Search teams and fire crews keep asking us for a camera drone that one person can carry through woods and launch from a forest track or a car bonnet. I want us to build an upright, tube-shaped one with two coaxial rotors and a camera head that can be steered. The crews fly these themselves and pay for their own repairs. They must be able to change a battery in the field without tools, and a broken blade with one key. Plan on 200 a year.

Packed, it has to go into a case 150 mm square and 520 mm long inside, and the turning blades must stay within an 800 mm circle. Ready to fly it should weigh 2.3 kg and hover for 33 minutes on 260 W. The crews' chargers are for 21.6 V lithium packs. It needs full thrust of at least 1.8 times its weight for gusts, it will get light rain, and it must stand by itself on firm ground that slopes 5 degrees. The camera head carries three modules we already buy: a daylight camera 20 mm square, a thermal camera 21 mm square, and a laser rangefinder of 14.5 x 39.5 mm with two lenses. Each is 34.5 mm long over its lenses. They must look straight down, 15 degrees above level, and 150 degrees to either side, with a clear view ahead.

It'll be made by a small precision machine shop that sends out its plastics. We can look after three moulds at most, and two people do all the assembly by hand, so nothing should need a big fixture.

# The design

**What the brief comes down to**

The groups of parts add up to 255 g for the upper rotor, 240 for the lower, 50 for the swashplate, 740 for the fixed body, 900 for the battery, 185 for housing and legs, 70 for the yoke and 220 for the ball. That is 2.66 kg, or 26.1 N, and I size everything for it. The load cases are hover, full thrust at up to 2,750 rpm, a greatest hub moment of 7.2 N m from the steered rotor, and standing on a slope.

**Lifting within the circle and the case**

1. *Rotor of 688 mm, with blades that fold down.* A full 800 mm rotor would use less power. But the lower hinges are 337 mm above the ground and 57.5 mm from the axis, so an 800 mm rotor's blades (342.5 mm from hinge to tip) would strike the ground when folded. Mine are 286.5 mm and stop about 50 mm short of it. With the two rotors turned crosswise, the folded drone is about 130 mm across, 140 at the feet, and 466 mm tall.

2. *Two direct-drive outrunner motors, back to back on one fixed mast.* The alternative is two small motors in the tube, driving concentric shafts through gears. That adds gears and shaft bearings that wear at the operator's expense, and the swashplate would have to surround both shafts. A fixed hollow mast also carries wires to the speed controllers and to the satellite receiver on top.
   - Hover needs about 0.475 N m a motor at 1,810 rpm, against 0.6 rated.
   - At 1.0 N m (peak 1.05), thrust is 26.1 x 1.0 / 0.475 = 55 N.
   - Each bell runs on two 17 x 26 x 5 bearings, 12.5 mm apart: 7.2 / 0.0125 = 576 N each, against a static rating of more than 1,000 N for this size.

3. *A clamped mast.* It is 304 tube, 12 x 10 mm. An M12 x 0.5 nut at each end clamps frame, spacers, swash ball, motor sleeves and drum carrier into one column, so no small cross screw carries lift. In the plain tube, 7.2 N m gives 7,200 / 85 = 85 MPa, and the 2 kN clamp adds about 60. 304 yields at about 205, but the 3.1 mm locating holes can triple the bending stress, so fatigue there must be worked out before release. Ribs under the servo frame should keep the head's first bending mode near 133 Hz, above the blades' 92 Hz. That is an estimate to be tested.

4. *Hinged blades.* A blade weighs about 27 g with its centre 183 mm out: 0.027 x 0.183 x 288² = 410 N at 2,750 rpm. With its grip that makes about 480 N on a 4 mm shoulder screw in double shear, or 19 MPa. The hinge also lets the blade flap, which relieves its root. At rest a wave washer holds the blade out.

**Steering with one rotor**

5. *Cyclic pitch on the lower rotor only.* Height comes from motor speed and heading from the difference in torque. Tilting the upper rotor too would need links past the drum. The lower hub sits 24 mm above the swashplate, so two short links are enough. The hub rocks ±10 degrees on two flanged bearings 38 mm apart: 7.2 / 0.038 = 190 N each, against 430 N static.

6. *Two servos, 90 degrees apart.* A 10 mm horn at 29 degrees moves a rod 4.8 mm, which tilts the 28 mm arm by 10 degrees. Rated torque of 0.4 N m gives 40 N on the rod and 1.1 N m on the swashplate. What the blades ask for must be measured on a tether.

**Half an hour in a 100 mm tube**

7. *Twelve 21700 cells, six in series and two in parallel.* That is 12 x 3.6 V x 4 Ah = 173 Wh. One string of six gives 86 Wh, 20 minutes at 260 W. Eighteen cells would weigh 1.2 kg bare.

8. *The pack slides in from below.* It is 89 mm wide in a 97 mm bore, so a side door would take about a third of the wall that carries the camera section. Instead two latches release the lower housing, and a pinched catch releases the pack. Spring contacts join the camera's wiring as the housing goes on, so no plug is handled.

**Seeing ahead, and still standing**

9. *An 80 mm ball under the tube, with its yoke behind.* Direct-drive pan and tilt motors avoid gear play. A 220 g ball balanced to 2 mm asks 0.004 N m of the tilt motor, rated 0.04. Hard stops allow 171.5 degrees each way in pan, and 20 up to 90 down in tilt, so the cable cannot wind up. The pan motor hangs from a plate on four silicone bobbins.

10. *Legs at both sides and the rear.* A front leg would cross the view. Without one, the 10 mm side strips give only 5 mm of sole ahead of the mast, so each side toe has two flat runners, one forward and one back. Reaching 40 mm, they would let the drone tip at 9 degrees, which is too little for soft ground. Mine end at the corners of a 140 mm square, about as far out as the case allows, and need no hinge.

**Making 200 a year**

- Blades: PA6-GF30, injection moulded. The rotors turn opposite ways, so there are two moulds, giving 400 of each hand. The twisted thin section would be slow to mill.
- Hubs, grips and pitch links: 7075-T6, milled, with inside corners to suit the cutter and pivot holes reamed.
- Servo frame and drum carrier: 6061-T6, milled.
- Bells, stator cups and ball shells: 6061-T6, turned, then drilled or milled.
- Tube, covers, yoke and battery case: PA12, nylon powder printed. Rails, ledges and cable bridges come with the part and need no mould. Aluminium sleeves take the tie screws' clamp load off the nylon.
- Legs and plates: 5052-H32, laser cut, with bends in the legs and camera frame. The runners cross the line of the side legs' lowest bend 19 mm from its middle, so that bend is made with tools 30 mm wide.
- Bought: motors, bearings, servos, controllers, cells, radio, camera modules, contacts and screws.

**Wires**

- Supply and signal wires for both controllers run up the mast's 10 mm bore and leave by two slots inside the drum.
- Ten loose cores run through the pan motor, along a groove in the yoke and through the hollow tilt pivot. Bridges across the groove keep them off the ball.
- Boards are to be varnished, because the neck is open round the mast.

**Assembly**

1. Bond the mast into the servo frame; fit lower nut, servos, swashplate and rods. Lay the shoulder cover over them.
2. Build the head on the bench: carrier, motors, controllers, lower hub. Slide it on and tighten the upper nut.
3. Feed the leads down the mast and plug them in; fit drum rings, upper hub and cap.
4. Connect the boards in the open, hang them, and slide the tube over.
5. Insert the battery. Build the ball and yoke into the lower housing, add the legs, slide it on, and fit the two latches with their springs and pins.
6. Weigh each blade and write its weight on its underside, near the root. Fit blades, balance each rotor with putty in its bell, and test on a tether.

**Service**

- Battery: lift two latches, draw off the housing, pinch the catch.
- Blade: one M3 screw, one key.

**Check against the brief**

- Case 150 x 520 mm: met, about 140 x 466.
- Blade circle 800 mm: met, 688.
- Mass 2.3 kg: missed, about 2.66. The cells alone are 816 g, and hover time needs them. The buyer must choose before cells are ordered: this weight, or six cells, held to the 35 A of one string, and 2.66 - 0.41 = 2.25 kg for about 20 minutes.
- Hover 33 minutes on 260 W: to be tested. It takes 143 of 173 Wh. Shaft power is 2 x 0.475 x 189.5 = 180 W, which leaves 80 W for losses and electronics.
- 21.6 V pack: met, with 6 x 3.6 V. The buyer must name the chargers' plug: a lead from it to the pack's blade socket isn't in the model yet.
- Thrust 1.8 times weight: met by calculation at 21.6 V, with 2.1. Near empty, at 18 V, the motors' no-load speed is only 2,700 rpm, so that end is to be tested.
- Slope of 5 degrees: met by calculation. The centre of gravity is about 251 mm up and the feet reach at least 69 mm each way, so it tips at atan(69 / 251) = 15 degrees, or about 13 once the loaded runners have bent 3 mm. It is still tall, and soft ground will upset it if one side sinks 140 x tan 13 = 32 mm deeper than the other. A fall at launch could put turning blades into someone's legs, so before release it must be tried on a soft track. If it falls there, it needs longer feet that fold out clear of the view ahead, which the model does not have. On a car bonnet the bare aluminium may slide: try it wet, and add rubber soles if so.
- Three camera modules: met for the two cameras. All three have 2.5 mm between lenses and windows, but the rangefinder fits only if its body narrows to 10.5 mm behind its front flange, as drawn. The buyer must send its drawing: at 14.5 throughout it would strike the frame's cheek, and the layout must change.
- View: angles met (20 up, 90 down, 171.5 aside) and the front is clear. The legs cross the view to the sides and rear, and the toes and runners can show when it looks down: the front runners end about 35 degrees below level, 40 to either side of straight ahead. How much must be worked out from the lenses' angles, and the toes cut to suit.
- Light rain: to be tested. The ball's gaps are narrow, but the neck is open 60 mm wide round the mast, and the deck under it has windows, so the boards below rely on varnish, which the model doesn't call for yet. If that fails, the neck needs a skirt.
- Battery without tools: met, at the price of taking the camera section off first.
- Blade with one key: met, but a spare must match the old blade's weight, or the rotor needs balancing again. Each blade therefore carries its weight, to 0.1 g, and crews order its match. Each spare must also bring a bolt coated with threadlocker, as the old coat doesn't hold twice.
- Three moulds: met, with two.
- Assembly by hand, no big fixture: met for all but the battery, whose copper links are laser-welded. That must go to a pack maker, still to be found.
- Blade clearance: the upper hub stands on a 22 mm foot, which puts the rotors 103 mm apart. If a lower blade, coned 2.5 degrees, flapped 9 up where an upper one flapped 9 down, the tips would move 57 + 32 = 89 mm toward each other. A 12 mm foot would leave 4 mm, and blades bend; this one leaves 14, or about 10 between the blades' surfaces. The extra height adds about a tenth to the head's inertia about the swashplate, which lowers its first mode from 140 to 140 / √1.1 = 133 Hz. That must be tested to stay above the blades' 92. Flapping and bending must be measured before the speed limits are set.

design.py (build123d, millimetres) builds the pieces and their assembly, and ends with product, the parts list, where each made piece names the folder of its shop programs. Its other words: bodies: what moves as one, the first standing still; joins: how the copies of a body hold; joints: a tree, each at 0 in the pose drawn; after: joints that move first; holds_by: the pair that keeps a setting, or hand, or load; lifted: off the floor for this move; stops: copies that meet at the end of a range; loops: pins that close a linkage; springs: their two ends; cables: drawn only; order: each copy with the way it comes from, and how far; show: about six seconds of the product at work; comes_out: pulls right out; limbs: a latch, tab or flap that bends as part of its piece; yearly: how many are made in a year; spec: the ratings, loads, sizes and flows of such a product; drives: what moves each axis; tools: tool points with their payload; balances: it walks, flies, swims or balances. Part 1 of 4:

FILE: design.py
"""Coaxial tube drone: two direct-drive rotors on a fixed mast, cyclic pitch on the lower one, and a sensor ball."""

from bisect import bisect
from collections import namedtuple
from itertools import combinations
from math import acos, atan2, copysign, cos, degrees, dist, hypot, radians, sin, sqrt, tan

from build123d import *


# ---------------------------------------------------------------- heights above the feet
BALL_Z = 69
BASE_Z = 122
BATTERY_Z = 156
BAND_Z = 157
BUTTON_Z = 177
DECK_Z = 274
SERVO_Z = 280
SEAM_Z = 293
SWASH_Z = 313
NECK_Z = 325
LOWER_HUB_Z = 337
DRUM_Z = 384
UPPER_HUB_Z = 440
CAP_Z = 446

UPPER_TURN, LOWER_TURN, DROOP = -12, -87, 1.5
PAN, TILT = -24, 12
FRONT, RIDGE_TURN, CARRIER_TURN, CAP_TURN = -90, -72, 150, 6
LEG_TURNS = (0, 180, 90)  # right, left and rear: the front is open for the cameras
LATCH_TURNS = LEG_TURNS[:2]
CORNERS = (45, 135, 225, 315)
QUARTERS = (0, 90, 180, 270)

# ---------------------------------------------------------------- fits and threads
PITCH = {2: 0.4, 2.5: 0.45, 3: 0.5}
CLEAR = {2: 2.4, 2.5: 2.9, 3: 3.4}
SUNK = {2: 4.5, 2.5: 5.6, 3: 6.7}  # ISO 10642 head
INSERT_L = 4
GLUE_PLAY, BOND_PLAY, SLIP, BEARING_PRESS, PIN_PRESS = 0.1, 0.03, 0.01, 0.01, 0.02  # on the diameter; bearings that turn fast are bonded
CUTTER_R = 2.2  # inside corners of milled pieces

# ---------------------------------------------------------------- mast
MAST_D, MAST_PLAY, MAST_BORE = 12, 0.05, 10
MAST_Z, MAST_L = 267, 187
MAST_SLOT, MAST_TIP_D = (12, 6.5), 11.3
LOCATE_D, KEY_SLOT_L = 3.1, 4.5
SPACER_D = 15
NUT_D, NUT_H, NUT_PITCH, NUT_HOLE_R = 19, 4, 0.5, 7.8  # M12 x 0.5: a nut at each end clamps frame, spacers, sleeves and carrier with 2 kN

# ---------------------------------------------------------------- motors: depths run inward from the bell's face
MOTOR_REACH = 34  # drum's middle to a bell's face
BELL_D, BELL_DEPTH, BELL_WALL, BELL_PLATE = 86, 17, 1, 1.6
BELL_WINDOW_D, BELL_WINDOW_R, BELL_WINDOWS, BELL_WINDOW_EDGE = 16, 31, 8, 0.7
BELL_BOSS, BELL_HUB, BELL_BLEND = (7, 6.5), (30, 16), 5.2  # diameter and depth of a screw's boss and of the hub
PILOT_D, PILOT_H, HUB_SCREW_R = 29, 1.5, 17.5
MOTOR_BEARING = (17, 26, 5)  # 6803
BEARING_DEPTHS, SLEEVE_NOSE, PRELOAD = (-PILOT_H, 11), -5.2, 0.02  # the inner rings' spacer is matched so much shorter than the bell's stop
MAGNET_DEPTH, MAGNET_H, MAGNET_BORE, POLES = 5.5, 9, 77.6, 28
STATOR_D, STATOR_BORE, STATOR_DEPTH, STATOR_H, TEETH, COIL_H = 77, 50, 7, 6, 24, 10.5
CUP_FLOOR, CUP_BACK, CUP_BORE, CUP_SCREW_R = 16.5, 19.5, 19.5, 19.5
SLEEVE_FLANGE, SLEEVE_SPIGOT, CUP_WALL = (23, 1.2), (15, 2), 1.4  # the spigot centres a motor on the carrier
RING_D, RING_PITCH, RING_HOLE_R = 24, 1, 10.2  # M17 x 1, as a KM3 bearing nut

# ---------------------------------------------------------------- drum
DRUM_R, DRUM_END_R, DRUM_H, DRUM_BORE_R, DRUM_WALL = 49, 45, 20.5, 43.8, 1.6
DRUM_GROOVE_Z, DRUM_GROOVE, DRUM_SCREW_Z, DRUM_SEAT_R = 2.8, (1, 0.7), 11, 45.6
VENT_Z, VENT_SIZE, VENT_STEP, VENTS = 7, (3.8, 4.6), 7.5, 5
CARRIER_L, CARRIER_T, CARRIER_BOSS = 87, 6, 18
CARRIER_H = 2 * (MOTOR_REACH - CUP_BACK)
CARRIER_PIN_Z = 10
ESC_X, ESC_SIZE, ESC_HOLES = 24.5, (28, 24, 8), 23

# ---------------------------------------------------------------- hubs and grips
FOLD_R, HUB_W, FORK_W, HUB_H, WINDOW_W = 57.5, 26, 14, 8, 19
FORK_WINDOW, FORK_FLOOR_END, FORK_FLOOR_Z, FORK_MOUTH = (23, 44), 51.5, -2.6, (2, 0.8)
HUB_CORE_R, HUB_LUG_R, HUB_TOP = 16.5, 4.3, 5.5
HUB_FOOT = UPPER_HUB_Z - DRUM_Z - MOTOR_REACH
PILOT_SEAT, HUB_BORE, SEAT_BORE = (PILOT_D, PILOT_H + 0.2), 27, RING_D + 1.5
SEAT_D, SEAT_T, SEAT_LUG, SEAT_LUG_W = 44, 4, (15.5, 20), 16
SEAT_DROP = DRUM_Z - MOTOR_REACH - LOWER_HUB_Z
PITCH_BEARING, PITCH_FLANGE = (5, 13, 4), (15, 1)  # F695, 430 N static: 38 apart, each takes 190 N of the greatest hub moment, 7.2 N m
ROCK_HALF, ROCK_LAND, ROCK_WEB, PITCH_ARM = SEAT_LUG[1] + PITCH_FLANGE[1] + 0.05, (6, 0.45), 28, (2, 7)
PITCH_PIN_L, PIN_FLAT, PIN_SCREW_X = 12, (4, 0.5), 24.6
FOLD_PIN_D, FOLD_PIN_L, FOLD_HEAD, WAVE_T, WAVE_GAP = 4, 20, (6.7, 2), 0.5, 0.6
FOLD_BUSH, FOLD_FLANGE = (5.5, 6), (8, 0.75)
FLAP = 14  # a grip rises so far to its stop; in flight the blade cones 2.5 degrees and flaps 9 about that, clear of it
TONGUE_W, TONGUE_H, HEEL_L, HEEL_STEP = FORK_W - WAVE_GAP - 2 * FOLD_FLANGE[1], 8, 12, 4.5
GRIP_W, GRIP_H, GRIP_END_H, GRIP_NOSE_R = 21, 11, 10, 7
GRIP_SHOULDER, GRIP_TAPER, GRIP_SLOT_X, BOLT_X = 5, (12, 22), 14, 25
ROOT_RISE, ROOT_PLAY = 0.4, 0.05  # the slot lies high, to leave the tapped cheek a diameter of thread

# ---------------------------------------------------------------- blade
ROOT_T, ROOT_W, ROOT_END, ROOT_BLEND, TRAILING_T, CAMBER = 4.4, 18, 90, 26, 0.8, 0.035
BLADE_ROWS = [  # radius, leading edge ahead of the span, width in plan, leading edge's height, fall to the trailing edge, thickness
    (ROOT_END, 8.8, 17.6, 0, 0, 4.3), (97, 9.5, 22, 0.6, 3, 4.4), (109, 11.5, 34, 2, 9, 4.3), (123, 13, 45, 3, 14, 3.8),
    (137, 13.3, 47, 3, 14.6, 3.3), (180, 12.8, 41.5, 2.6, 10.8, 2.9), (230, 11.5, 35, 2, 7.3, 2.5),
    (290, 9.5, 28, 1.3, 4.4, 2), (332, 8, 23, 0.8, 2.9, 1.7), (344, 4, 18, 0.3, 2.2, 1.5)]
BLADE_STEPS, ROOT_DRAFT, BLADE_HOLE_D = 34, 0.1, 3.1

# ---------------------------------------------------------------- swashplate, links and servos
SWASH_BALL = (12, 22, 10, 7, 18)  # GE12C: bore, outside, inner width, outer width, sphere
SWASH_BEARING = (25, 32, 4)  # 6705
SWASH_CUP_D, SWASH_CUP_Z = 42, (-2.5, 3)
SWASH_ARM_DROP, SWASH_ARM_T, SWASH_ARM_W, SWASH_RIM_R = 9, 5, 6, 15
LINK_BALL_D, BALL_STAND, BALL_TOP, BALL_LINK_L = 4.8, 3.5, 2, 12
LINK_R, ROD_R, STAY_R = SWASH_CUP_D / 2 + BALL_STAND, 28, 21
LINK_L = LOWER_HUB_Z - SWASH_Z  # pitch links, servo rods and the stay are all this long
STAY_FALL = 3  # the stay falls toward its post, so that the pitch links pass over it at full tilt
LINK_T, LINK_EYE_R, LINK_PIN_D, LINK_BUSH = 3.9, 3.5, 3, (4.5, 3)
PITCH_LINK_L = LINK_L - BALL_LINK_L - 1  # the ball link is set on its rod, a millimetre either way
HORN_L, SERVO_FACE, SERVO_SWING = 10, 9.5, 29
SERVO_CASE, SERVO_SHAFT_IN, SERVO_EAR, SERVO_HOLES = (23, 12, 26), 6, (6, 7.5), (-19.5, 8.5)
SERVO_X = ROD_R - HORN_L

# ---------------------------------------------------------------- servo frame and boards
DECK_R, DECK_T, TOWER_W, TOWER_H, POST_H, POST_W = 48, 3, 18, 17.5, 11.5, 5
RIB_W, RIB_H, RIB_HUB_D, RIB_RING_D, RIB_BLEND = 4, 4.5, 25, 14, 2.2  # with the clamped mast they put the head's first mode near 133 Hz, over the blades' 92
TOWER_PIN_Z, TIE_R, TIE_LUG_D, TIE_WEB = 14.5, 43.5, 8.2, (1.5, 21)
TIE_SLEEVE, TIE_FLANGE = (3.3, 5, 8), (7.5, 0.8)  # the screws are drawn up on these, not on the nylon
BOARD_T, BOBBIN, BOBBIN_D, BOBBIN_TAP = 1.6, 10, 8, 4
FLIGHT_R, FLIGHT_HOLES, FLIGHT_BORE = 33, 30.5, 12
POWER_R, POWER_FLAT, POWER_HOLE_R, POWER_DROP = 42.5, 39, 38, 25
RADIO_R, RADIO_SIZE, RADIO_HOLES = 30, (18, 20, 12), 25
FLIGHT_Z = DECK_Z - DECK_T - BOBBIN - BOARD_T
POWER_Z = DECK_Z - DECK_T - POWER_DROP - BOARD_T
ANTENNA_R, ANTENNA_D, ANTENNA_Z, ANTENNA_L = 44.8, 4, 249, 26

# ---------------------------------------------------------------- covers
TUBE_R, WALL, BAND_R, BAND_TOP, BAND_FADE = 50, 1.5, 52, 188, 196
RIDGE_R, RIDGE_OUT, RIDGE_IN = 22, 33, 28.3  # its own radius, and its axis at the seam and at the band
NECK_BORE_R, BAND_WALL, TUBE_SEAT_R, SEAT_TOP = 30, 1.6, 48.85, 170
HOUSING_R, HOUSING_FOOT_R, HOUSING_KNEE, SPIGOT_TOP = 48.5, 39.5, 143, 168.5
HOUSING_KEY_TURN, HOUSING_KEY = 120, (3, 1.4)  # the housing goes on one way only
GUSSET_TURNS, GUSSET_H, GUSSET_HEAD = (57, 147, 192, 237, 282, 327), 16, (4.4, 2.2)
PAD_R, PAD_W, PAD_TOP, PAD_FLARE = 54.5, 19, 190, 0.3
BUTTON_D, BUTTON_HOLE, BUTTON_SEAT_R, BUTTON_NUT_R = 15, 12.2, 51.3, 49.4
LATCH_W, LATCH_Z, LATCH_FACE_R, LATCH_TAIL, LATCH_GROOVES = 11, (160, 180), 57, (53.6, 187.3), (6, 2.6)
LATCH_PIVOT, LATCH_SWING, LATCH_PIN = (52, 181), 9, (2, 18)
LATCH_FLOOR_R, HOOK_Z, HOOK_R, LUG_R, SPRING_Z, SPRING_FLOOR_R = 49.9, 165.3, 49, 50.6, 184.8, 46.1
HOOK_FOOT, HOOK_SLOPE, LUG_SLOPE = 162.7, tan(radians(9)), tan(radians(16))  # the lug's edge bears on the hook, so that the load shuts it
DOCK_TURN, DOCK_R, DOCK_ASIDE, DOCK_Z, DOCK_GAP = 150, 41.5, 5, 167, 1.5  # the gimbal's contacts, which meet as the housing goes on
DOCK_BODY, DOCK_EARS, DOCK_HOLES, DOCK_SHELF = (6, 13, 6), (23, 2.5), 18, (24, 6, 11)
CLOSE_GAP = 0.6  # the housing can be pushed so far past the hooks, against the battery's foam pads
CAP_R, CAP_H, CAP_SEAM, STALK_D, CAP_SCREW_R = 26, 20, 11.5, 26, 21.3
CAP_SCREW_TURNS = (0, 120, 240)
CAP_BOSS_Z, CAP_HEAD_Z, CAP_GRUB_Z, RECEIVER_Z = 12.5, 14.7, 3.5, 11.5

# ---------------------------------------------------------------- legs
LEG_W, LEG_T, LEG_BEND_R = 10, 2.5, 2.5
LEG_TOP, LEG_HIP, LEG_KNEE, LEG_SPREAD, TOE_R = 155, 128, 88, 8, 32.5
RUNNER_X, RUNNER_REACH = (38, 48), 70  # from each side toe a runner reaches forward and another back, to the corners of a square that the case just takes
LEG_SCREW_Z, BLOCK_Z, BLOCK_T = (139, 151), (131, 156), 2

# ---------------------------------------------------------------- battery
CELL_D, CELL_L, CELL_PITCH = 21.1, 70, 21.8  # 21700
HOLDER_H, HOLDER_FLOOR, WELD_HOLE_D = 5, 1, 12
CASE_IN, CASE_WALL, CASE_END, CASE_HEADROOM = CELL_D / 2 + 0.2, 1, 1.2, 5.4
RAIL_R, RAIL_PLAY, RAIL_MOUTH_R, RAIL_WEB, RAIL_RAMP = 1.7, 0.3, 5, 1.2, 12
STOP_TURNS, STOP_R, STOP_SIZE = (109, 240, 349), 40, (3, 5.5)
CATCH_TURN, CATCH_W, CATCH_X, CATCH_ROOT_Z, CATCH_SWING = 30, 14, (41.7, 44.5), 200, 5
BARB_X, LEDGE_X, LEDGE_Z, TAB_Z = 46.7, 45.2, 172.3, 144
FOAM_TURNS, FOAM_R, FOAM, FOAM_SQUEEZED = (68, 112, 238, 302), 40, (8, 18, 4), 2.9
SHELF_Z = BATTERY_Z - FOAM_SQUEEZED
STRIP_W, STRIP_T = 8, 0.3
BLOCK_FOOT = BATTERY_Z + CASE_END
PACK_TOP = BLOCK_FOOT + CELL_L + 2 * (HOLDER_FLOOR + STRIP_T)
CASE_TOP = PACK_TOP + CASE_HEADROOM + CASE_END
CELLS = [(CELL_PITCH * x, CELL_PITCH * (row - 4 / 3) * sqrt(3) / 2) for x, row in (  # in series order, two by two
    (-1, 0), (-1.5, 1), (0, 0), (-0.5, 1), (1, 0), (0.5, 1), (1.5, 1), (1, 2), (0, 2), (0.5, 3), (-1, 2), (-0.5, 3))]
CORNER_CELLS = [CELLS[k] for k in (0, 4, 6, 9, 11, 1)]
RAIL_CELLS, TAP_CELLS = ((9, 11), (1, 0), (4, 6), (0, 2)), ((0, 2), (4, 6), (8, 10))  # the fourth rail is the key: the pack goes in one way only
BMS_SIZE, PLUG_SIZE, PLUG_H, PLUG_Y = (61, 52, 4), (22, 9), 4, 14
TERMINALS, TERMINAL_D, TERMINAL_L = [((a[0] + b[0]) / 2, (a[1] + b[1]) / 2) for a, b in (CELLS[:2], CELLS[10:])], 4, 6
CELL_CAP = (10, 0.6)  # the plus pole's diameter and height

# ---------------------------------------------------------------- gimbal
BASE_R, BASE_T, BASE_SCREW_R, MOUNT_R, BASE_BORE = 38, 2.5, 34, 25, 41.4
ISOLATOR_R, ISOLATOR_T, GIMBAL_RISE = 29.5, 2, 8
ISOLATOR_Z = BASE_Z + BASE_T + BOBBIN
GIMBAL_Z = ISOLATOR_Z + ISOLATOR_T + GIMBAL_RISE
PAN_D, MOTOR_L, PAN_SCREW_R, PAN_BORE = 34, 15, 10, 7
YOKE_TOP = ISOLATOR_Z - MOTOR_L - BALL_Z
YOKE_R, YOKE_W, YOKE_RISE, GROOVE_R, GROOVE_W = (41, 47), 14, 25, 44.8, 3.6
SPINE_BRIDGES, BAND_BRIDGES, BRIDGE_ARC, BRIDGE_T = (72, 58, 44), (19, 35, 51), 4, 0.9  # degrees up the spine and along the band
BALL_R, BALL_WALL, BALL_FACE, BALL_SIDE, BALL_HOLE_D = 40, 1.4, 26.5, 36, 29
BALL_FRONT_FLOOR, BALL_REAR_FLOOR, LAP_R, LAP_H = 20, 32.6, 39.3, 2
BOSS_D, BOSS_X, COVER_T, BOSS_SCREW_R = 28, (36.5, 43.5), 2.5, 10.5
WINDOWS = {"daylight": (-6.5, 15, 17), "thermal": (-9, -15, 20), "laser": (14.5, 15, 11), "receiver": (14.5, -13, 13)}  # across, up, diameter
GLASS_Z, GLASS_T, HOOD_STEPS, BEZEL = 22, 1.5, ((24, 1), (22, 2)), 1
FACE_POCKETS, FACE_SKIN = ((6.5, 1.5, 17), (-20.5, 3, 16), (22.5, -0.5, 13)), 2
FRAME_T, FRAME_Z, FRAME_R, CHEEK_R, CHEEK_X, FRAME_WINGS = 2, -15, 32.5, 13, (-31, 21.5), (-25, 15.5)
FRONT_POSTS, REAR_POSTS = ((-22, 14), (7, 25.5), (8, -25)), ((0, 17), (0, -17))
CAMERA_SCREWS = ((-6.5, 8), (-6.5, 22), (-9, -8), (-9, -22), (11, 14), (11, -12))
TILT_BEARING, TILT_SCREW_R, CHEEK_BORE, PIVOT_NECK, PIVOT_EXIT = (10, 15, 4), 6, 16, 11.5, 40  # 6700
BALL_BOARD_Z, BALL_BOARD_X, BALL_BOARD_W, BALL_BOARD_R = -26, (-10.3, 16.3), 42, 24.5
STOP_PIN_D, PAN_PIN_R, PAN_PIN_Z, PAN_POST, PAN_POST_R = 2, 18.5, (113.5, 129.5), (4, 8), 19.5  # a pin on the yoke meets a post on the isolation plate
PAN_REACH = 180 - degrees(acos((PAN_PIN_R**2 + PAN_POST_R**2 - ((STOP_PIN_D + PAN_POST[0]) / 2) ** 2) / (2 * PAN_PIN_R * PAN_POST_R)))
TILT_RANGE, TILT_PIN_L, TILT_SLOT = (-20, 90), 10, (2.4, 3)  # a pin in the yoke's boss runs in a slot of the bearing cup
TILT_SLOT_TURN = sum(TILT_RANGE) / 2 - YOKE_RISE
CUP_SCREW_TURNS = [TILT_SLOT_TURN + turn for turn in (80, 180, 280)]

# ================================================================ helpers
UP = (Align.CENTER, Align.CENTER, Align.MIN)
DOWN = (Align.CENTER, Align.CENTER, Align.MAX)
Bore = namedtuple("Bore", "at way d depth kind sink", defaults=("drill", 0))  # kind: drill, ream, tap, blind tap


def polar(r, turn, z=None):
    xy = (r * cos(radians(turn)), r * sin(radians(turn)))
    return xy if z is None else (*xy, z)


def facing(at, way):
    """A place whose z points that way."""
    return Location(Plane(at, z_dir=way))


def outline(points, plane=Plane.XZ):
    """A closed outline. A third number rounds that corner; ("arc", x, y) is a point on an arc between its neighbours."""
    with BuildSketch() as sketch:
        with BuildLine():
            ring = [*points, points[0]]
            for k, (a, b) in enumerate(zip(ring, ring[1:])):
                if b[0] == "arc":
                    ThreePointArc(a[:2], b[1:], ring[k + 2][:2])
                elif a[0] != "arc":
                    Line(a[:2], b[:2])
        make_face()
        for x, y, r in (p for p in points if len(p) == 3 and p[0] != "arc"):
            fillet(sketch.vertices().sort_by_distance((x, y, 0))[0], r)
    return plane * sketch.sketch


def turned(points, mode=Mode.ADD):
    """Revolves an outline of (radius, z) about z."""
    revolve(outline(points), Axis.Z, mode=mode)


def rod(at, way, d, length, mode=Mode.ADD):
    with Locations(facing(at, way)):
        Cylinder(d / 2, length, align=UP, mode=mode)


def block(xs, ys, zs, mode=Mode.ADD, turn=0):
    with Locations(Rot(0, 0, turn) * Pos(sum(xs) / 2, sum(ys) / 2, sum(zs) / 2)):
        Box(abs(xs[1] - xs[0]), abs(ys[1] - ys[0]), abs(zs[1] - zs[0]), mode=mode)


def drill(bores):
    """Holes by their mouths. Threads are plain at the major diameter; under a blind one the tap drill runs on three pitches."""
    for b in bores:
        rod(b.at, b.way, b.d, b.depth, Mode.SUBTRACT)
        if b.kind == "blind tap":
            rod(b.at, b.way, b.d - PITCH[b.d], b.depth + 3 * PITCH[b.d], Mode.SUBTRACT)
        if b.sink:
            with Locations(facing(b.at, b.way)):
                Cone(b.sink / 2, b.d / 2, (b.sink - b.d) / 2, align=UP, mode=Mode.SUBTRACT)


def side_view(points, turn, width, mode=Mode.ADD, aside=0):
    """An outline of (radius, z), so wide about the upright plane at that angle."""
    extrude(outline(points, Plane.XZ.rotated((0, 0, turn)).offset(aside)), width / 2, both=True, mode=mode)


def insert_hole(at, way, d, depth=INSERT_L + 1):
    rod(at, way, d + 1, depth, Mode.SUBTRACT)


def corners_near(sketch, points):
    return [sketch.vertices().sort_by_distance((*p, 0))[0] for p in points]


def sphere_r(radius, z):
    return sqrt(radius**2 - z**2)


def on_sphere(radius, z0, z1):
    """An arc of a sphere's section from one height to another."""
    middle = (z0 + z1) / 2
    return [(sphere_r(radius, z0), z0), ("arc", sphere_r(radius, middle), middle), (sphere_r(radius, z1), z1)]


def tube_section(bore, outside, length, edge=0.3):
    a, b = bore / 2, outside / 2
    return [(a + edge, 0), (b - edge, 0), (b, edge), (b, length - edge), (b - edge, length), (a + edge, length), (a, length - edge), (a, edge)]


# ================================================================ mast
STACK_TOP = DRUM_Z + MOTOR_REACH - SLEEVE_NOSE
MAST_THREADS = (NUT_H + 1, STACK_TOP - MAST_Z - 1, STACK_TOP - MAST_Z + NUT_H + 1.5)  # the lower thread's end, and both ends of the upper
MAST_TIP = [(MAST_TIP_D / 2 - 0.2, MAST_L), (MAST_TIP_D / 2, MAST_L - 0.2), (MAST_TIP_D / 2, MAST_THREADS[2] + 0.3), ((MAST_D - MAST_PLAY) / 2, MAST_THREADS[2])]
MAST_FOOT = tube_section(MAST_BORE, MAST_D - MAST_PLAY, MAST_L, 0.2)
MAST_HOLES = [Bore(polar(MAST_D / 2, turn, DECK_Z + TOWER_PIN_Z - MAST_Z), polar(-1, turn, 0), LOCATE_D, 2.5) for turn in (0, 90)]
LOWER_SPACER_L = SWASH_Z - SWASH_BALL[2] / 2 - DECK_Z - TOWER_H
UPPER_SPACER_L = DRUM_Z - MOTOR_REACH + SLEEVE_NOSE - SWASH_Z - SWASH_BALL[2] / 2


def make_mast():
    with BuildPart() as mast:
        turned(MAST_FOOT[:3] + MAST_TIP[::-1] + MAST_FOOT[5:])
        drill(MAST_HOLES)
        for s in (1, -1):
            with BuildSketch(Plane((0, 0, DRUM_Z - MAST_Z), x_dir=(0, 0, s), z_dir=polar(s, CARRIER_TURN + 90, 0))):
                SlotOverall(*MAST_SLOT)  # the controllers' wires leave here
                with Locations((CARRIER_PIN_Z, 0)):
                    SlotOverall(KEY_SLOT_L, LOCATE_D)  # a screw clocks the head here, and takes none of its pull
            extrude(amount=MAST_D, mode=Mode.SUBTRACT)
    return mast.part


NUT_HOLES = [Bore(polar(NUT_HOLE_R, turn, NUT_H), (0, 0, -1), 1.6, 2) for turn in (0, 180)]  # for a pin spanner


def make_mast_nut():
    with BuildPart() as nut:
        rod((0, 0, 0), (0, 0, 1), NUT_D, NUT_H)
        rod((0, 0, 0), (0, 0, 1), MAST_D, NUT_H, Mode.SUBTRACT)
        drill(NUT_HOLES)
    return nut.part


def spacer_section(length):
    return tube_section(MAST_D, SPACER_D, length, 0.2)


def mast_spacer(length):
    with BuildPart() as spacer:
        turned(spacer_section(length))
    return spacer.part


def make_lower_mast_spacer():
    return mast_spacer(LOWER_SPACER_L)


def make_upper_mast_spacer():
    return mast_spacer(UPPER_SPACER_L)


# ================================================================ motors
def bell_section():
    r, seat, stop = BELL_D / 2, (MOTOR_BEARING[1] + BOND_PLAY) / 2, MOTOR_BEARING[1] / 2 - 0.8
    near, far, hub = BEARING_DEPTHS[0] + MOTOR_BEARING[2], BEARING_DEPTHS[1], BELL_HUB[1]
    outside = [(PILOT_D / 2 - 0.32, -PILOT_H), (PILOT_D / 2 - 0.02, 0.3 - PILOT_H), (PILOT_D / 2 - 0.02, 0), (r - 1.2, 0), (r, 1.2), (r, BELL_DEPTH)]
    room = [(r - BELL_WALL, BELL_DEPTH), (r - BELL_WALL, MAGNET_DEPTH), (r - 2, MAGNET_DEPTH), (r - 2, BELL_PLATE), (BELL_HUB[0] / 2, BELL_PLATE), (BELL_HUB[0] / 2, hub)]
    bore = [(seat + 0.4, hub), (seat, hub - 0.4), (seat, far), (stop, far), (stop, near), (seat, near), (seat, 0.4 - PILOT_H), (seat + 0.4, -PILOT_H)]
    return outside, room, bore


BELL_TAPS = [Bore(polar(HUB_SCREW_R, turn, 0), (0, 0, 1), 3, BELL_BOSS[1], "tap") for turn in CORNERS]


BELL_WINDOW_HOLES = [Bore(polar(BELL_WINDOW_R, 360 * (k + 0.5) / BELL_WINDOWS, 0), (0, 0, 1), BELL_WINDOW_D, BELL_PLATE, sink=BELL_WINDOW_D + 2 * BELL_WINDOW_EDGE)
                     for k in range(BELL_WINDOWS)]


def make_bell():
    with BuildPart() as bell:
        turned([p for part in bell_section() for p in part])
        with BuildSketch(Plane.XY.offset(BELL_PLATE)) as bosses:
            Circle(BELL_HUB[0] / 2)
            with PolarLocations(HUB_SCREW_R, 4, CORNERS[0]):
                Circle(BELL_BOSS[0] / 2)
            fillet(bosses.vertices().filter_by(lambda v: abs(hypot(v.X, v.Y) - BELL_HUB[0] / 2) < 0.01 and abs(v.Y) > 1), BELL_BLEND)
            Circle(BELL_HUB[0] / 2 - 1, mode=Mode.SUBTRACT)
        extrude(amount=BELL_BOSS[1] - BELL_PLATE)
        drill(BELL_WINDOW_HOLES + BELL_TAPS)  # the rotor is balanced with its hub and blades on, by putty inside the bell
    return bell.part


def stator_cup_section():
    seat, lip, bore, flange = (STATOR_BORE - GLUE_PLAY) / 2, STATOR_DEPTH + STATOR_H, CUP_BORE / 2, SLEEVE_FLANGE[0] / 2 + 0.1
    outside = [(seat - 0.4, STATOR_DEPTH), (seat, STATOR_DEPTH + 0.4), (seat, lip), (seat + 1, lip), (seat + 1, CUP_BACK)]
    back = [(flange, CUP_BACK), (flange, CUP_BACK - SLEEVE_FLANGE[1]), (bore + 0.3, CUP_BACK - SLEEVE_FLANGE[1]), (bore, CUP_BACK - SLEEVE_FLANGE[1] - 0.3)]
    inside = [(bore, CUP_FLOOR), (STATOR_BORE / 2 - CUP_WALL, CUP_FLOOR), (STATOR_BORE / 2 - CUP_WALL, STATOR_DEPTH)]
    return outside, back, inside


CUP_HOLES = [Bore(polar(CUP_SCREW_R, turn, CUP_FLOOR), (0, 0, 1), CLEAR[3], CUP_BACK - CUP_FLOOR) for turn in (0, 180)] + [
    Bore(polar(17.5, turn, CUP_FLOOR), (0, 0, 1), 8, CUP_BACK - CUP_FLOOR) for turn in (45, 90, 135, 225, 270, 315)]  # cooling air


def make_stator_cup():
    with BuildPart() as cup:
        turned([p for part in stator_cup_section() for p in part])
        drill(CUP_HOLES)
    return cup.part


def sleeve_section():
    seat, press, flange = MOTOR_BEARING[0] / 2, CUP_BORE / 2 + 0.02, SLEEVE_FLANGE[0] / 2
    thread, shoulder, back = BEARING_DEPTHS[0], BEARING_DEPTHS[1] + MOTOR_BEARING[2], CUP_BACK - SLEEVE_FLANGE[1]
    nose = [(seat - 0.7, SLEEVE_NOSE), (seat, SLEEVE_NOSE + 0.7), (seat, thread)]
    relief = [(seat - 0.75, thread), (seat - 0.75, thread + 1.6), (seat - SLIP / 2, thread + 1.6)]
    rest = [(seat - SLIP / 2, shoulder), (press - 0.3, shoulder), (press, shoulder + 0.3), (press, back), (flange, back), (flange, CUP_BACK)]
    pilot, end = SLEEVE_SPIGOT[0] / 2 - SLIP, CUP_BACK + SLEEVE_SPIGOT[1]
    spigot = [(pilot, CUP_BACK), (pilot, end - 0.3), (pilot - 0.3, end)]
    bore = [(MAST_D / 2 + 0.3, end), (MAST_D / 2, end - 0.3), (MAST_D / 2, SLEEVE_NOSE + 0.3), (MAST_D / 2 + 0.3, SLEEVE_NOSE)]
    return nose, relief, rest, spigot, bore


def make_motor_sleeve():
    with BuildPart() as sleeve:
        turned([p for part in sleeve_section() for p in part])
    return sleeve.part


BEARING_GAP = BEARING_DEPTHS[1] - BEARING_DEPTHS[0] - MOTOR_BEARING[2] - PRELOAD
BEARING_SPACER_SECTION = [(MOTOR_BEARING[0] / 2 + 0.05, 0), (CUP_BORE / 2, 0), (CUP_BORE / 2, BEARING_GAP), (MOTOR_BEARING[0] / 2 + 0.05, BEARING_GAP)]


def make_bearing_spacer():
    with BuildPart() as spacer:
        turned(BEARING_SPACER_SECTION)
    return spacer.part


RING_H = BEARING_DEPTHS[0] - SLEEVE_NOSE
RING_SECTION = [(MOTOR_BEARING[0] / 2, 0), (RING_D / 2, 0), (RING_D / 2, RING_H - 0.4), (CUP_BORE / 2, RING_H - 0.4), (CUP_BORE / 2, RING_H), (MOTOR_BEARING[0] / 2, RING_H)]
RING_HOLES = [Bore(polar(RING_HOLE_R, turn, 0), (0, 0, 1), 1.6, 1.6) for turn in (0, 180)]  # for a pin spanner


def make_lock_ring():
    with BuildPart() as ring:
        turned(RING_SECTION)
        drill(RING_HOLES)
    return ring.part


CARRIER_BORE = Bore((0, 0, CARRIER_H / 2), (0, 0, -1), MAST_D, CARRIER_H, "ream")
CARRIER_SEATS = [Bore((0, 0, s * CARRIER_H / 2), (0, 0, -s), SLEEVE_SPIGOT[0], SLEEVE_SPIGOT[1] + 0.2, sink=SLEEVE_SPIGOT[0] + 0.6) for s in (1, -1)]
CARRIER_EDGE_HOLES = [Bore((s * CUP_SCREW_R, 0, t * CARRIER_H / 2), (0, 0, -t), 3, 6.5, "blind tap") for s in (1, -1) for t in (1, -1)] + [
    Bore((s * CARRIER_L / 2, 0, t * DRUM_SCREW_Z), (-s, 0, 0), 2, 7, "blind tap") for s in (1, -1) for t in (1, -1)]
CARRIER_FACE_HOLES = [Bore((s * (ESC_X + t * ESC_HOLES / 2), s * CARRIER_T / 2, 0), (0, -s, 0), 2, CARRIER_T, "tap") for s in (1, -1) for t in (1, -1)] + [
    Bore((0, s * CARRIER_BOSS / 2, s * CARRIER_PIN_Z), (0, -s, 0), 3, 4, "tap") for s in (1, -1)]
CARRIER_WINDOW, CARRIER_WINDOW_AT, CARRIER_NOTCH = (11, 6.2), (28.5, 9.4), (4.5, 15)


def make_drum_carrier():
    with BuildPart() as carrier:
        Box(CARRIER_L, CARRIER_T, CARRIER_H)
        Box(CARRIER_BOSS, CARRIER_BOSS, CARRIER_H)
        with BuildSketch(Plane.XZ):
            SlotOverall(*MAST_SLOT, rotation=90)
            with GridLocations(2 * ESC_X, 1, 2, 1):
                SlotOverall(17, 8.5)  # air reaches the controllers' backs
            with GridLocations(2 * CARRIER_WINDOW_AT[0], 2 * CARRIER_WINDOW_AT[1], 2, 2):
                SlotOverall(*CARRIER_WINDOW)
            with GridLocations(CARRIER_L, 1, 2, 1):
                RectangleRounded(2 * CARRIER_NOTCH[0], CARRIER_NOTCH[1], 3.2)
        extrude(amount=CARRIER_BOSS, both=True, mode=Mode.SUBTRACT)
        drill([CARRIER_BORE, *CARRIER_SEATS, *CARRIER_EDGE_HOLES, *CARRIER_FACE_HOLES])
    return carrier.part


def drum_ring(side):
    """One of the two rings of the drum: side 1 is the upper. The lower one has the lip."""
    inner, half, floor = DRUM_R - DRUM_WALL, DRUM_GROOVE[0] / 2, DRUM_R - DRUM_GROOVE[1]
    section = [(inner, 0), (floor, 0), (floor, half), (DRUM_R, half), ("arc", DRUM_R - 0.9, DRUM_H / 2), (DRUM_END_R, DRUM_H), (DRUM_BORE_R, DRUM_H),
               (DRUM_BORE_R, DRUM_H - 1.8), ("arc", inner - 0.9, DRUM_H / 2), (inner, 2.5)]
    flip = lambda points: [(*p[:-1], side * p[-1]) for p in points]
    with BuildPart() as ring:
        turned(flip(section))
        turned(flip([(r, DRUM_GROOVE_Z + s * half) for r, s in ((floor, -1), (DRUM_R + 1, -1), (DRUM_R + 1, 1), (floor, 1))]), Mode.SUBTRACT)
        if side < 0:
            turned([(inner - 1.2, -1.5), (inner + 0.3, -2.5), (inner + 0.3, -0.2), (inner - 0.2, -0.2), (inner - 0.2, 1.8), (inner - 1.2, 1.8)])
        for turn in (CARRIER_TURN, CARRIER_TURN + 180):
            block((CARRIER_L / 2, inner - 0.9), (-4, 4), (side * (DRUM_SCREW_Z - 4), side * (DRUM_SCREW_Z + 3.5)), turn=turn)
            rod(polar(DRUM_SEAT_R, turn, side * DRUM_SCREW_Z), polar(1, turn, 0), 4.6, 5, Mode.SUBTRACT)
            rod(polar(DRUM_SEAT_R, turn, side * DRUM_SCREW_Z), polar(-1, turn, 0), CLEAR[2], 4, Mode.SUBTRACT)
        for middle in (FRONT, FRONT + 180):
            for k in range(VENTS):
                with Locations(Rot(0, 0, middle + VENT_STEP * (k - VENTS // 2)) * Pos(DRUM_R, 0, side * VENT_Z)):
                    Box(8, *VENT_SIZE, mode=Mode.SUBTRACT)
    return ring.part


def make_upper_drum_ring():
    return drum_ring(1)


def make_lower_drum_ring():
    return drum_ring(-1)


# ================================================================ hubs, grips and blades
HUB_HALF = FOLD_R + HUB_H / 2
FOLD_HOLES = {s: (Bore((s * FOLD_R, -s * HUB_W / 2, 0), (0, s, 0), *FOLD_HEAD),  # the screw's shoulder runs on into the far cheek, so that its thread takes no shear
                  Bore((s * FOLD_R, -s * HUB_W / 2, 0), (0, s, 0), FOLD_PIN_D + 0.03, FOLD_HEAD[1] + FOLD_PIN_L, "ream"),
                  Bore((s * FOLD_R, s * HUB_W / 2, 0), (0, -s, 0), 3, HUB_W - FOLD_HEAD[1] - FOLD_PIN_L, "tap")) for s in (1, -1)}
FORK_CHEEK = [(FOLD_R, FORK_W / 2), (HUB_HALF - FORK_MOUTH[0], FORK_W / 2), (HUB_HALF, FORK_W / 2 + FORK_MOUTH[1])]  # its mouth leads the bushes in


def fork_ends(hub, start):
    """Rounds both ends of a hub's bar and opens them as forks, with a window from start; the floor is the stop for a grip's heel."""
    ends = hub.edges().filter_by(Axis.Y).filter_by(lambda e: abs(e.center().X) > HUB_HALF - 0.01)
    fillet(ends, HUB_H / 2 - 0.01)
    with BuildSketch() as through:
        with GridLocations(start + FORK_WINDOW[1], 1, 2, 1):
            RectangleRounded(FORK_WINDOW[1] - start, WINDOW_W, CUTTER_R)
        with GridLocations(2 * (FORK_FLOOR_END + 10), 1, 2, 1):
            RectangleRounded(20, FORK_W, CUTTER_R)
        for s in (1, -1):
            Polygon(*[(s * x, -s * y) for x, y in FORK_CHEEK], *[(s * x, s * y) for x, y in FORK_CHEEK[::-1]], align=None)
    extrude(through.sketch, HUB_H, both=True, mode=Mode.SUBTRACT)
    for s in (1, -1):
        block((s * (FORK_WINDOW[1] - 5), s * HUB_HALF), (-FORK_W / 2, FORK_W / 2), (FORK_FLOOR_Z, HUB_H), Mode.SUBTRACT)
        drill(FOLD_HOLES[s])


HUB_BOLT_HOLES = [Bore(polar(HUB_SCREW_R, turn, HUB_TOP), (0, 0, -1), CLEAR[3], HUB_TOP + HUB_FOOT) for turn in CORNERS]
HUB_HEAD_HOLES = [Bore(b.at, b.way, 6, 3) for b in HUB_BOLT_HOLES]


def make_upper_hub():
    with BuildPart() as hub:
        with BuildSketch() as boss:
            Circle(HUB_CORE_R)
            with PolarLocations(HUB_SCREW_R, 4, CORNERS[0]):
                Circle(HUB_LUG_R)
            fillet(boss.vertices().filter_by(lambda v: abs(hypot(v.X, v.Y) - HUB_CORE_R) < 0.01 and abs(v.Y) > 1), CUTTER_R)
        extrude(boss.sketch, HUB_TOP)
        extrude(boss.sketch, -HUB_FOOT)
        with BuildSketch() as bar:
            add(boss.sketch)
            Rectangle(2 * HUB_HALF, HUB_W)
            fillet(corners_near(bar, [(s * 17, t * HUB_W / 2) for s in (1, -1) for t in (1, -1)]), CUTTER_R)
        extrude(amount=HUB_H / 2, both=True)
        fork_ends(hub, FORK_WINDOW[0])
        rod((0, 0, -HUB_FOOT), (0, 0, 1), *PILOT_SEAT, Mode.SUBTRACT)
        rod((0, 0, HUB_TOP), (0, 0, -1), HUB_BORE, HUB_TOP + HUB_FOOT, Mode.SUBTRACT)
        drill(HUB_BOLT_HOLES + HUB_HEAD_HOLES)
    return hub.part


ROCK_HOLES = [Bore((s * ROCK_WEB, 0, 0), (-s, 0, 0), PITCH_BEARING[0], ROCK_WEB - ROCK_HALF, "ream", PITCH_BEARING[0] + 0.6) for s in (1, -1)]
PIN_TAPS = [Bore((s * PIN_SCREW_X, s * HUB_W / 2, 0), (0, -s, 0), 3, HUB_W / 2 - PITCH_BEARING[0] / 2 + PIN_FLAT[1], "tap") for s in (1, -1)]
LINK_TAPS = [Bore((s * PITCH_ARM[1], s * LINK_R, 0), (-s, 0, 0), 2, PITCH_ARM[1] - PITCH_ARM[0], "tap") for s in (1, -1)]


def make_lower_hub():
    with BuildPart() as hub:
        with BuildSketch() as bar:
            Rectangle(2 * HUB_HALF, HUB_W)
            with Locations(*[(s * sum(PITCH_ARM) / 2, s * (LINK_R + HUB_H / 2) / 2) for s in (1, -1)]):
                Rectangle(PITCH_ARM[1] - PITCH_ARM[0], LINK_R + HUB_H / 2)
            fillet(corners_near(bar, [(s * x, s * HUB_W / 2) for s in (1, -1) for x in PITCH_ARM]), CUTTER_R)
            back, land = ROCK_HALF + ROCK_LAND[1], ROCK_LAND[0] / 2
            RectangleRounded(2 * back, WINDOW_W, CUTTER_R, mode=Mode.SUBTRACT)
            for s in (1, -1):  # lands that bear on the bearings' inner rings only
                Polygon(*[(s * x, s * y) for x, y in ((back, -land - 1.5), (back, land + 1.5), (ROCK_HALF, land), (ROCK_HALF, -land))], align=None)
            fillet(corners_near(bar, [(s * back, t * (land + 1.5)) for s in (1, -1) for t in (1, -1)]), 2 * CUTTER_R)
        extrude(amount=HUB_H / 2, both=True)
        fillet(hub.edges().filter_by(Axis.X).filter_by(lambda e: abs(e.center().Y) > LINK_R), HUB_H / 2 - 0.01)
        fork_ends(hub, ROCK_WEB)
        drill(ROCK_HOLES + PIN_TAPS + LINK_TAPS)
    return hub.part


SEAT_HOLES = [Bore(polar(HUB_SCREW_R, turn, SEAT_DROP - SEAT_T), (0, 0, 1), CLEAR[3], SEAT_T) for turn in CORNERS]
SEAT_BEARING_HOLE = Bore((SEAT_LUG[1], 0, 0), (-1, 0, 0), PITCH_BEARING[1] - BEARING_PRESS, 2 * SEAT_LUG[1], "ream")
SEAT_LUG_ROUND = 6


def make_hub_seat():
    with BuildPart() as seat:
        for s in (1, -1):
            block((s * SEAT_LUG[0], s * SEAT_LUG[1]), (-SEAT_LUG_W / 2, SEAT_LUG_W / 2), (-SEAT_LUG_W / 2, SEAT_DROP - SEAT_T))
        fillet(seat.edges().filter_by(Axis.X).group_by(Axis.Z)[0], SEAT_LUG_ROUND)
        rod((0, 0, SEAT_DROP), (0, 0, -1), SEAT_D, SEAT_T)
        rod((0, 0, SEAT_DROP), (0, 0, -1), *PILOT_SEAT, Mode.SUBTRACT)
        rod((0, 0, SEAT_DROP), (0, 0, -1), SEAT_BORE, SEAT_T, Mode.SUBTRACT)
        drill([*SEAT_HOLES, SEAT_BEARING_HOLE])
    return seat.part


GRIP_SLOT_Z = (ROOT_RISE - ROOT_T / 2, ROOT_RISE + ROOT_T / 2 + ROOT_PLAY)
GRIP_PIN_HOLE = Bore((0, TONGUE_W / 2, 0), (0, -1, 0), FOLD_BUSH[0], TONGUE_W, "ream")
HEEL = [(-x, FORK_FLOOR_Z / cos(radians(FLAP)) + x * tan(radians(FLAP))) for x in (HEEL_STEP, HEEL_L)]  # it lies flat on the fork's floor at the stop
GRIP_BOLT_HOLES = [Bore((BOLT_X, 0, GRIP_END_H / 2), (0, 0, -1), 3.1, GRIP_END_H / 2), Bore((BOLT_X, 0, 0), (0, 0, -1), 3, GRIP_END_H / 2, "tap")]


def make_grip():
    end = BOLT_X + GRIP_NOSE_R
    top = [(GRIP_SHOULDER, TONGUE_H / 2), (GRIP_SHOULDER, GRIP_H / 2), (GRIP_TAPER[0], GRIP_H / 2), (GRIP_TAPER[1], GRIP_END_H / 2), (end + 1, GRIP_END_H / 2)]
    heel = [(-HEEL_STEP, -TONGUE_H / 2), *HEEL, (-HEEL_L, TONGUE_H / 2)]
    with BuildPart() as grip:
        with BuildSketch() as plan:
            with Locations((BOLT_X, 0)):
                Circle(GRIP_NOSE_R)
            with Locations(((GRIP_SHOULDER + 1 + GRIP_TAPER[0]) / 2, 0)):
                Rectangle(GRIP_TAPER[0] - GRIP_SHOULDER - 1, GRIP_W)
            flank = 15
            x, y = polar(GRIP_NOSE_R, 90 - flank)
            Polygon((GRIP_TAPER[0], -GRIP_W / 2), (BOLT_X + x, -y), (BOLT_X + x, y), (GRIP_TAPER[0], GRIP_W / 2))
            Polygon((GRIP_SHOULDER + 1, GRIP_W / 2), (GRIP_SHOULDER + 0.5, TONGUE_W / 2), (-HEEL_L, TONGUE_W / 2), (-HEEL_L, -TONGUE_W / 2),
                    (GRIP_SHOULDER + 0.5, -TONGUE_W / 2), (GRIP_SHOULDER + 1, -GRIP_W / 2))
            fillet(corners_near(plan, [(GRIP_SHOULDER + 0.5, s * TONGUE_W / 2) for s in (1, -1)]), 1.6)
        extrude(amount=GRIP_H / 2, both=True)
        extrude(outline(top + [(x, -z) for x, z in top[::-1]] + heel), GRIP_W, both=True, mode=Mode.INTERSECT)
        block((GRIP_SLOT_X, end + 1), (-GRIP_W, GRIP_W), GRIP_SLOT_Z, Mode.SUBTRACT)
        drill([GRIP_PIN_HOLE, *GRIP_BOLT_HOLES])
    return grip.part


def blade_row(r):
    """The blade's row at a radius, on a curve through BLADE_ROWS that never overshoots them."""
    rows = BLADE_ROWS
    rates = [[(v - u) / (b[0] - a[0]) for u, v in zip(a, b)] for a, b in zip(rows, rows[1:])]
    slopes = [rates[0], *([2 * p * q / (p + q) if p * q > 0 else 0 for p, q in zip(a, b)] for a, b in zip(rates, rates[1:])), rates[-1]]
    k = min(bisect([row[0] for row in rows], r), len(rows) - 1) - 1
    h = rows[k + 1][0] - rows[k][0]
    t = (r - rows[k][0]) / h
    return [(1 + 2 * t) * (1 - t) ** 2 * a + t * (1 - t) ** 2 * h * p + t * t * (3 - 2 * t) * b + t * t * (t - 1) * h * q
            for a, b, p, q in zip(rows[k], rows[k + 1], slopes[k], slopes[k + 1])]

BLADE_STATIONS = [ROOT_END + (BLADE_ROWS[-1][0] - ROOT_END) * k / BLADE_STEPS for k in range(BLADE_STEPS + 1)]


def camber_point(row, s, hand):
    """The point of a row's mean line at the fraction s of the chord; hand 1 turns anticlockwise seen from above."""
    r, ahead, width, high, fall, _ = row
    arch = CAMBER * width * min(1, (r - ROOT_END) / 30)
    return Vector(r - FOLD_R - BOLT_X, hand * (ahead - s * width), high - s * fall + 4 * arch * s * (1 - s))


def aerofoil(row, hand):
    """A row's curve from the trailing edge over the top, round the nose and back. Toward the root it fills out to the root's own section."""
    chord = [(1 - cos(radians(15 * k))) / 2 for k in range(13)]
    full = (1 + cos(radians(180 * min(1, (row[0] - ROOT_END) / ROOT_BLEND)))) / 2
    wing = lambda s: (row[5] - 0.6 * TRAILING_T) * 1.3 * sqrt(s) * (1 - s) + TRAILING_T / 2 * sqrt(s)
    bar = lambda s: row[5] / 2 * sqrt(1 - (1 - s) ** 16) * (1 - 0.1 * s**8)
    half = lambda s: Vector(0, 0, full * bar(s) + (1 - full) * wing(s))
    points = [camber_point(row, s, hand) + half(s) for s in chord[::-1]] + [camber_point(row, s, hand) - half(s) for s in chord[1:]]
    return Edge.make_spline(points, parameters=list(range(len(points))))


def blade_root():
    """The flat root, with draft to both sides of its middle, about the bolt."""
    end, r = ROOT_END - FOLD_R - BOLT_X, ROOT_W / 2
    level = lambda z, r: outline([(end, r), (0, r), ("arc", -r, 0), (0, -r), (end, -r)], Plane.XY.offset(z))
    with BuildPart() as root:
        loft([level(-ROOT_T / 2, r - ROOT_DRAFT), level(0, r), level(ROOT_T / 2, r - ROOT_DRAFT)], ruled=True)
        Cylinder(BLADE_HOLE_D / 2, ROOT_T, mode=Mode.SUBTRACT)
    return root.part


def blade(hand):
    curves = [aerofoil(blade_row(r), hand) for r in BLADE_STATIONS]
    with BuildPart() as part:
        loft([Face(Wire([curve, Edge.make_line(curve @ 1, curve @ 0)])) for curve in curves])
        add(blade_root())
    return part.part


def make_upper_blade():
    return blade(1)


def make_lower_blade():
    return blade(-1)


# ================================================================ swashplate and servo frame
SWASH_ARMS = ((0, ROD_R - BALL_STAND), (90, ROD_R - BALL_STAND), (180, STAY_R - BALL_STAND))
SWASH_SEAT_HOLES = [Bore(polar(r, turn, -SWASH_ARM_DROP), polar(-1, turn, 0), 2, 6.2, "blind tap" if r > STAY_R else "tap") for turn, r in SWASH_ARMS]
SWASH_CUP_HOLES = [Bore((0, s * SWASH_CUP_D / 2, 0), (0, -s, 0), 2, (SWASH_CUP_D - SWASH_BEARING[1]) / 2 + 0.2, "tap") for s in (1, -1)]


def swash_seat_section():
    bore, seat, top, low = (SWASH_BALL[1] + BOND_PLAY) / 2, (SWASH_BEARING[0] - BOND_PLAY) / 2, SWASH_BALL[3] / 2, -SWASH_ARM_DROP - SWASH_ARM_T / 2
    outside = [(seat - 0.4, top), (seat, top - 0.4), (seat, -SWASH_BEARING[2] / 2), (seat + 1, -SWASH_BEARING[2] / 2), (seat + 1, low + SWASH_ARM_T)]
    back = [(bore + 0.5, low), (bore + 0.5, -top - 1.2), (bore - 0.8, -top - 1.2)]
    inside = [(bore - 0.8, -top), (bore, -top), (bore, top - 0.3), (bore + 0.3, top)]
    return outside, back, inside


def make_swash_seat():
    outside, back, inside = swash_seat_section()
    with BuildPart() as seat:
        turned(outside + [(outside[-1][0], back[0][1])] + back + inside)
        with BuildSketch(Plane.XY.offset(-SWASH_ARM_DROP)) as arms:
            Circle(SWASH_RIM_R)
            for turn, r in SWASH_ARMS:
                Rectangle(r, SWASH_ARM_W, rotation=turn, align=(Align.MIN, Align.CENTER))
            fillet(arms.vertices().filter_by(lambda v: abs(hypot(v.X, v.Y) - SWASH_RIM_R) < 0.01), CUTTER_R)
            Circle(back[0][0], mode=Mode.SUBTRACT)
        extrude(amount=SWASH_ARM_T / 2, both=True)
        drill(SWASH_SEAT_HOLES)
    return seat.part


def swash_cup_section():
    r, seat, (low, top) = SWASH_CUP_D / 2, (SWASH_BEARING[1] + BOND_PLAY) / 2, SWASH_CUP_Z
    outside = [(r - 0.3, low), (r, low + 0.3), (r, top)]
    inside = [(seat - 1, top), (seat - 1, SWASH_BEARING[2] / 2), (seat, SWASH_BEARING[2] / 2), (seat, low + 0.4), (seat + 0.4, low)]
    return outside, inside


def make_swash_cup():
    with BuildPart() as cup:
        turned([p for part in swash_cup_section() for p in part])
        drill(SWASH_CUP_HOLES)
    return cup.part


LINK_EYE = Bore((0, 0, LINK_T / 2), (0, 0, -1), LINK_BUSH[0], LINK_T, "ream")
LINK_TAP = Bore((PITCH_LINK_L, 0, 0), (-1, 0, 0), 2, 6, "blind tap")


def make_pitch_link():
    with BuildPart() as link:
        with BuildSketch() as plan:
            Circle(LINK_EYE_R)
            Rectangle(PITCH_LINK_L, 4, align=(Align.MIN, Align.CENTER))
            fillet(corners_near(plan, [(3, 2), (3, -2)]), CUTTER_R)
        extrude(amount=LINK_T / 2, both=True)
        drill([LINK_EYE, LINK_TAP])
    return link.part


def both_servos(x, y, *rest):
    """A point of the first servo's side, and its twin across the diagonal."""
    return [(x, y, *rest), (y, x, *rest)]


POST_Y, POST_SHIFT = -SERVO_FACE - SERVO_EAR[0], 0.5
POST_XS = [SERVO_X + x for x in SERVO_HOLES]
STAY_POST = (-STAY_R, -sqrt(LINK_L**2 - STAY_FALL**2))
LEAD_POINTS, LEAD_HOLE_D = both_servos(39, 13), 9
FLIGHT_POINTS = [(s * FLIGHT_HOLES / 2, t * FLIGHT_HOLES / 2) for s in (1, -1) for t in (1, -1)]
RADIO_POINTS = [tuple(Vector(RADIO_R, s * RADIO_HOLES / 2).rotate(Axis.Z, CORNERS[0]))[:2] for s in (1, -1)]
FRAME_BORE = Bore((0, 0, TOWER_H), (0, 0, -1), MAST_D, TOWER_H + DECK_T, "ream", MAST_D + 0.8)
DECK_HOLES = ([Bore(polar(TIE_R, turn, 0), (0, 0, -1), CLEAR[3], DECK_T + RIB_H) for turn in CORNERS]
              + [Bore((*p, 0), (0, 0, -1), CLEAR[3], DECK_T, sink=SUNK[3]) for p in FLIGHT_POINTS]
              + [Bore(polar(POWER_HOLE_R, turn, 0), (0, 0, -1), 3, DECK_T, "tap") for turn in QUARTERS]
              + [Bore((*p, 0), (0, 0, -1), 2, DECK_T, "tap") for p in RADIO_POINTS]
              + [Bore(polar(ANTENNA_R, RIDGE_TURN, 0), (0, 0, -1), ANTENNA_D + GLUE_PLAY, DECK_T)]
              + [Bore((*STAY_POST, POST_H), (0, 0, -1), 2, 4.5, "blind tap")])
FRAME_SIDE_HOLES = ([Bore(at, way, 2, 5.5, "blind tap" if x < 0 else "tap") for x in POST_XS
                     for at, way in zip(both_servos(x, POST_Y, SERVO_Z - DECK_Z), both_servos(0, 1, 0))]
                    + [Bore(at, way, 3, 4, "tap") for at, way in zip(both_servos(TOWER_W / 2, 0, TOWER_PIN_Z), both_servos(-1, 0, 0))])


def make_servo_frame():
    with BuildPart() as frame:
        with BuildSketch():
            Circle(DECK_R)
            for (x, y), size in zip(both_servos(ROD_R - 3.5, -0.5), both_servos(17, 15)):
                with Locations((x, y)):
                    RectangleRounded(*size, 3.5, mode=Mode.SUBTRACT)  # the horn swings through
            for (x, y), size in zip(both_servos(38.5, -15), both_servos(9, 14)):
                with Locations((x, y)):
                    RectangleRounded(*size, 4, mode=Mode.SUBTRACT)  # a servo's lead
            for (x, y), size in zip(both_servos(-10.5, -33), both_servos(12, 19)):
                with Locations((x, y)):
                    RectangleRounded(*size, 4, mode=Mode.SUBTRACT)
            for (x, y), size in zip(both_servos(12.5, -31), both_servos(17, 15)):
                with Locations((x, y)):
                    RectangleRounded(*size, 4, mode=Mode.SUBTRACT)  # air to a servo's case
            with Locations(*LEAD_POINTS):
                Circle(LEAD_HOLE_D / 2, mode=Mode.SUBTRACT)  # the radio's leads
        extrude(amount=-DECK_T)
        with BuildSketch(Plane.XY.offset(-DECK_T)) as ribs:  # from the tower to the tie screws, round the mast's nut and the bobbins
            Circle(RIB_HUB_D / 2)
            for turn in CORNERS[:2]:
                Rectangle(2 * TIE_R, RIB_W, rotation=turn)
            with Locations(*FLIGHT_POINTS):
                Circle(RIB_RING_D / 2)
            with PolarLocations(TIE_R, 4, CORNERS[0]):
                Circle(TIE_LUG_D / 2)
            offset(amount=RIB_BLEND)
            offset(amount=-RIB_BLEND)
            Circle(NUT_D / 2 + 0.25, mode=Mode.SUBTRACT)
            with Locations(*FLIGHT_POINTS):
                Circle(BOBBIN_D / 2 + 0.8, mode=Mode.SUBTRACT)
        extrude(amount=-RIB_H)
        with BuildSketch() as tower:
            RectangleRounded(TOWER_W, TOWER_W, 2)
        extrude(amount=TOWER_H)
        with BuildSketch() as posts:
            add(tower.sketch)
            for x, length in zip(POST_XS, (8, 5.5)):
                for centre, size in zip(both_servos(x + copysign(POST_SHIFT, x), POST_Y + length / 2), both_servos(POST_W, length)):
                    with Locations(centre):
                        Rectangle(*size)
            fillet(corners_near(posts, [p for s in (1, -1) for p in both_servos(POST_XS[0] - POST_SHIFT + s * POST_W / 2, -TOWER_W / 2)]), 1.6)
            with Locations(STAY_POST):
                Circle(3.5)
        extrude(amount=POST_H)
        drill([FRAME_BORE, *DECK_HOLES, *FRAME_SIDE_HOLES])
    return frame.part


# ================================================================ circuit boards, bare
POWER_POINTS = [polar(POWER_HOLE_R, turn) for turn in QUARTERS]
MOUNT_POINTS = [polar(MOUNT_R, turn) for turn in CORNERS]
BOARD_HOLE_D, GIMBAL_BORE = 3.2, 10
WIRE_PAD, WIRE_HOLE_D = 4, 2.3  # the controllers' wires are soldered at the corners of a square of twice the first
WIRE_POINTS = [polar(WIRE_PAD * sqrt(2), CARRIER_TURN + turn) for turn in CORNERS]
BLADE_PITCH, PLUG_SLOT = 10, (5.6, 1.4)


def round_board(radius, holes, bore=0, flat=0):
    with BuildPart() as board:
        with BuildSketch():
            Circle(radius)
            if flat:
                Rectangle(2 * flat, 2 * flat, rotation=CORNERS[0], mode=Mode.INTERSECT)
            if bore:
                Circle(bore / 2, mode=Mode.SUBTRACT)
            with Locations(*holes):
                Circle(BOARD_HOLE_D / 2, mode=Mode.SUBTRACT)
        extrude(amount=BOARD_T)
    return board.part
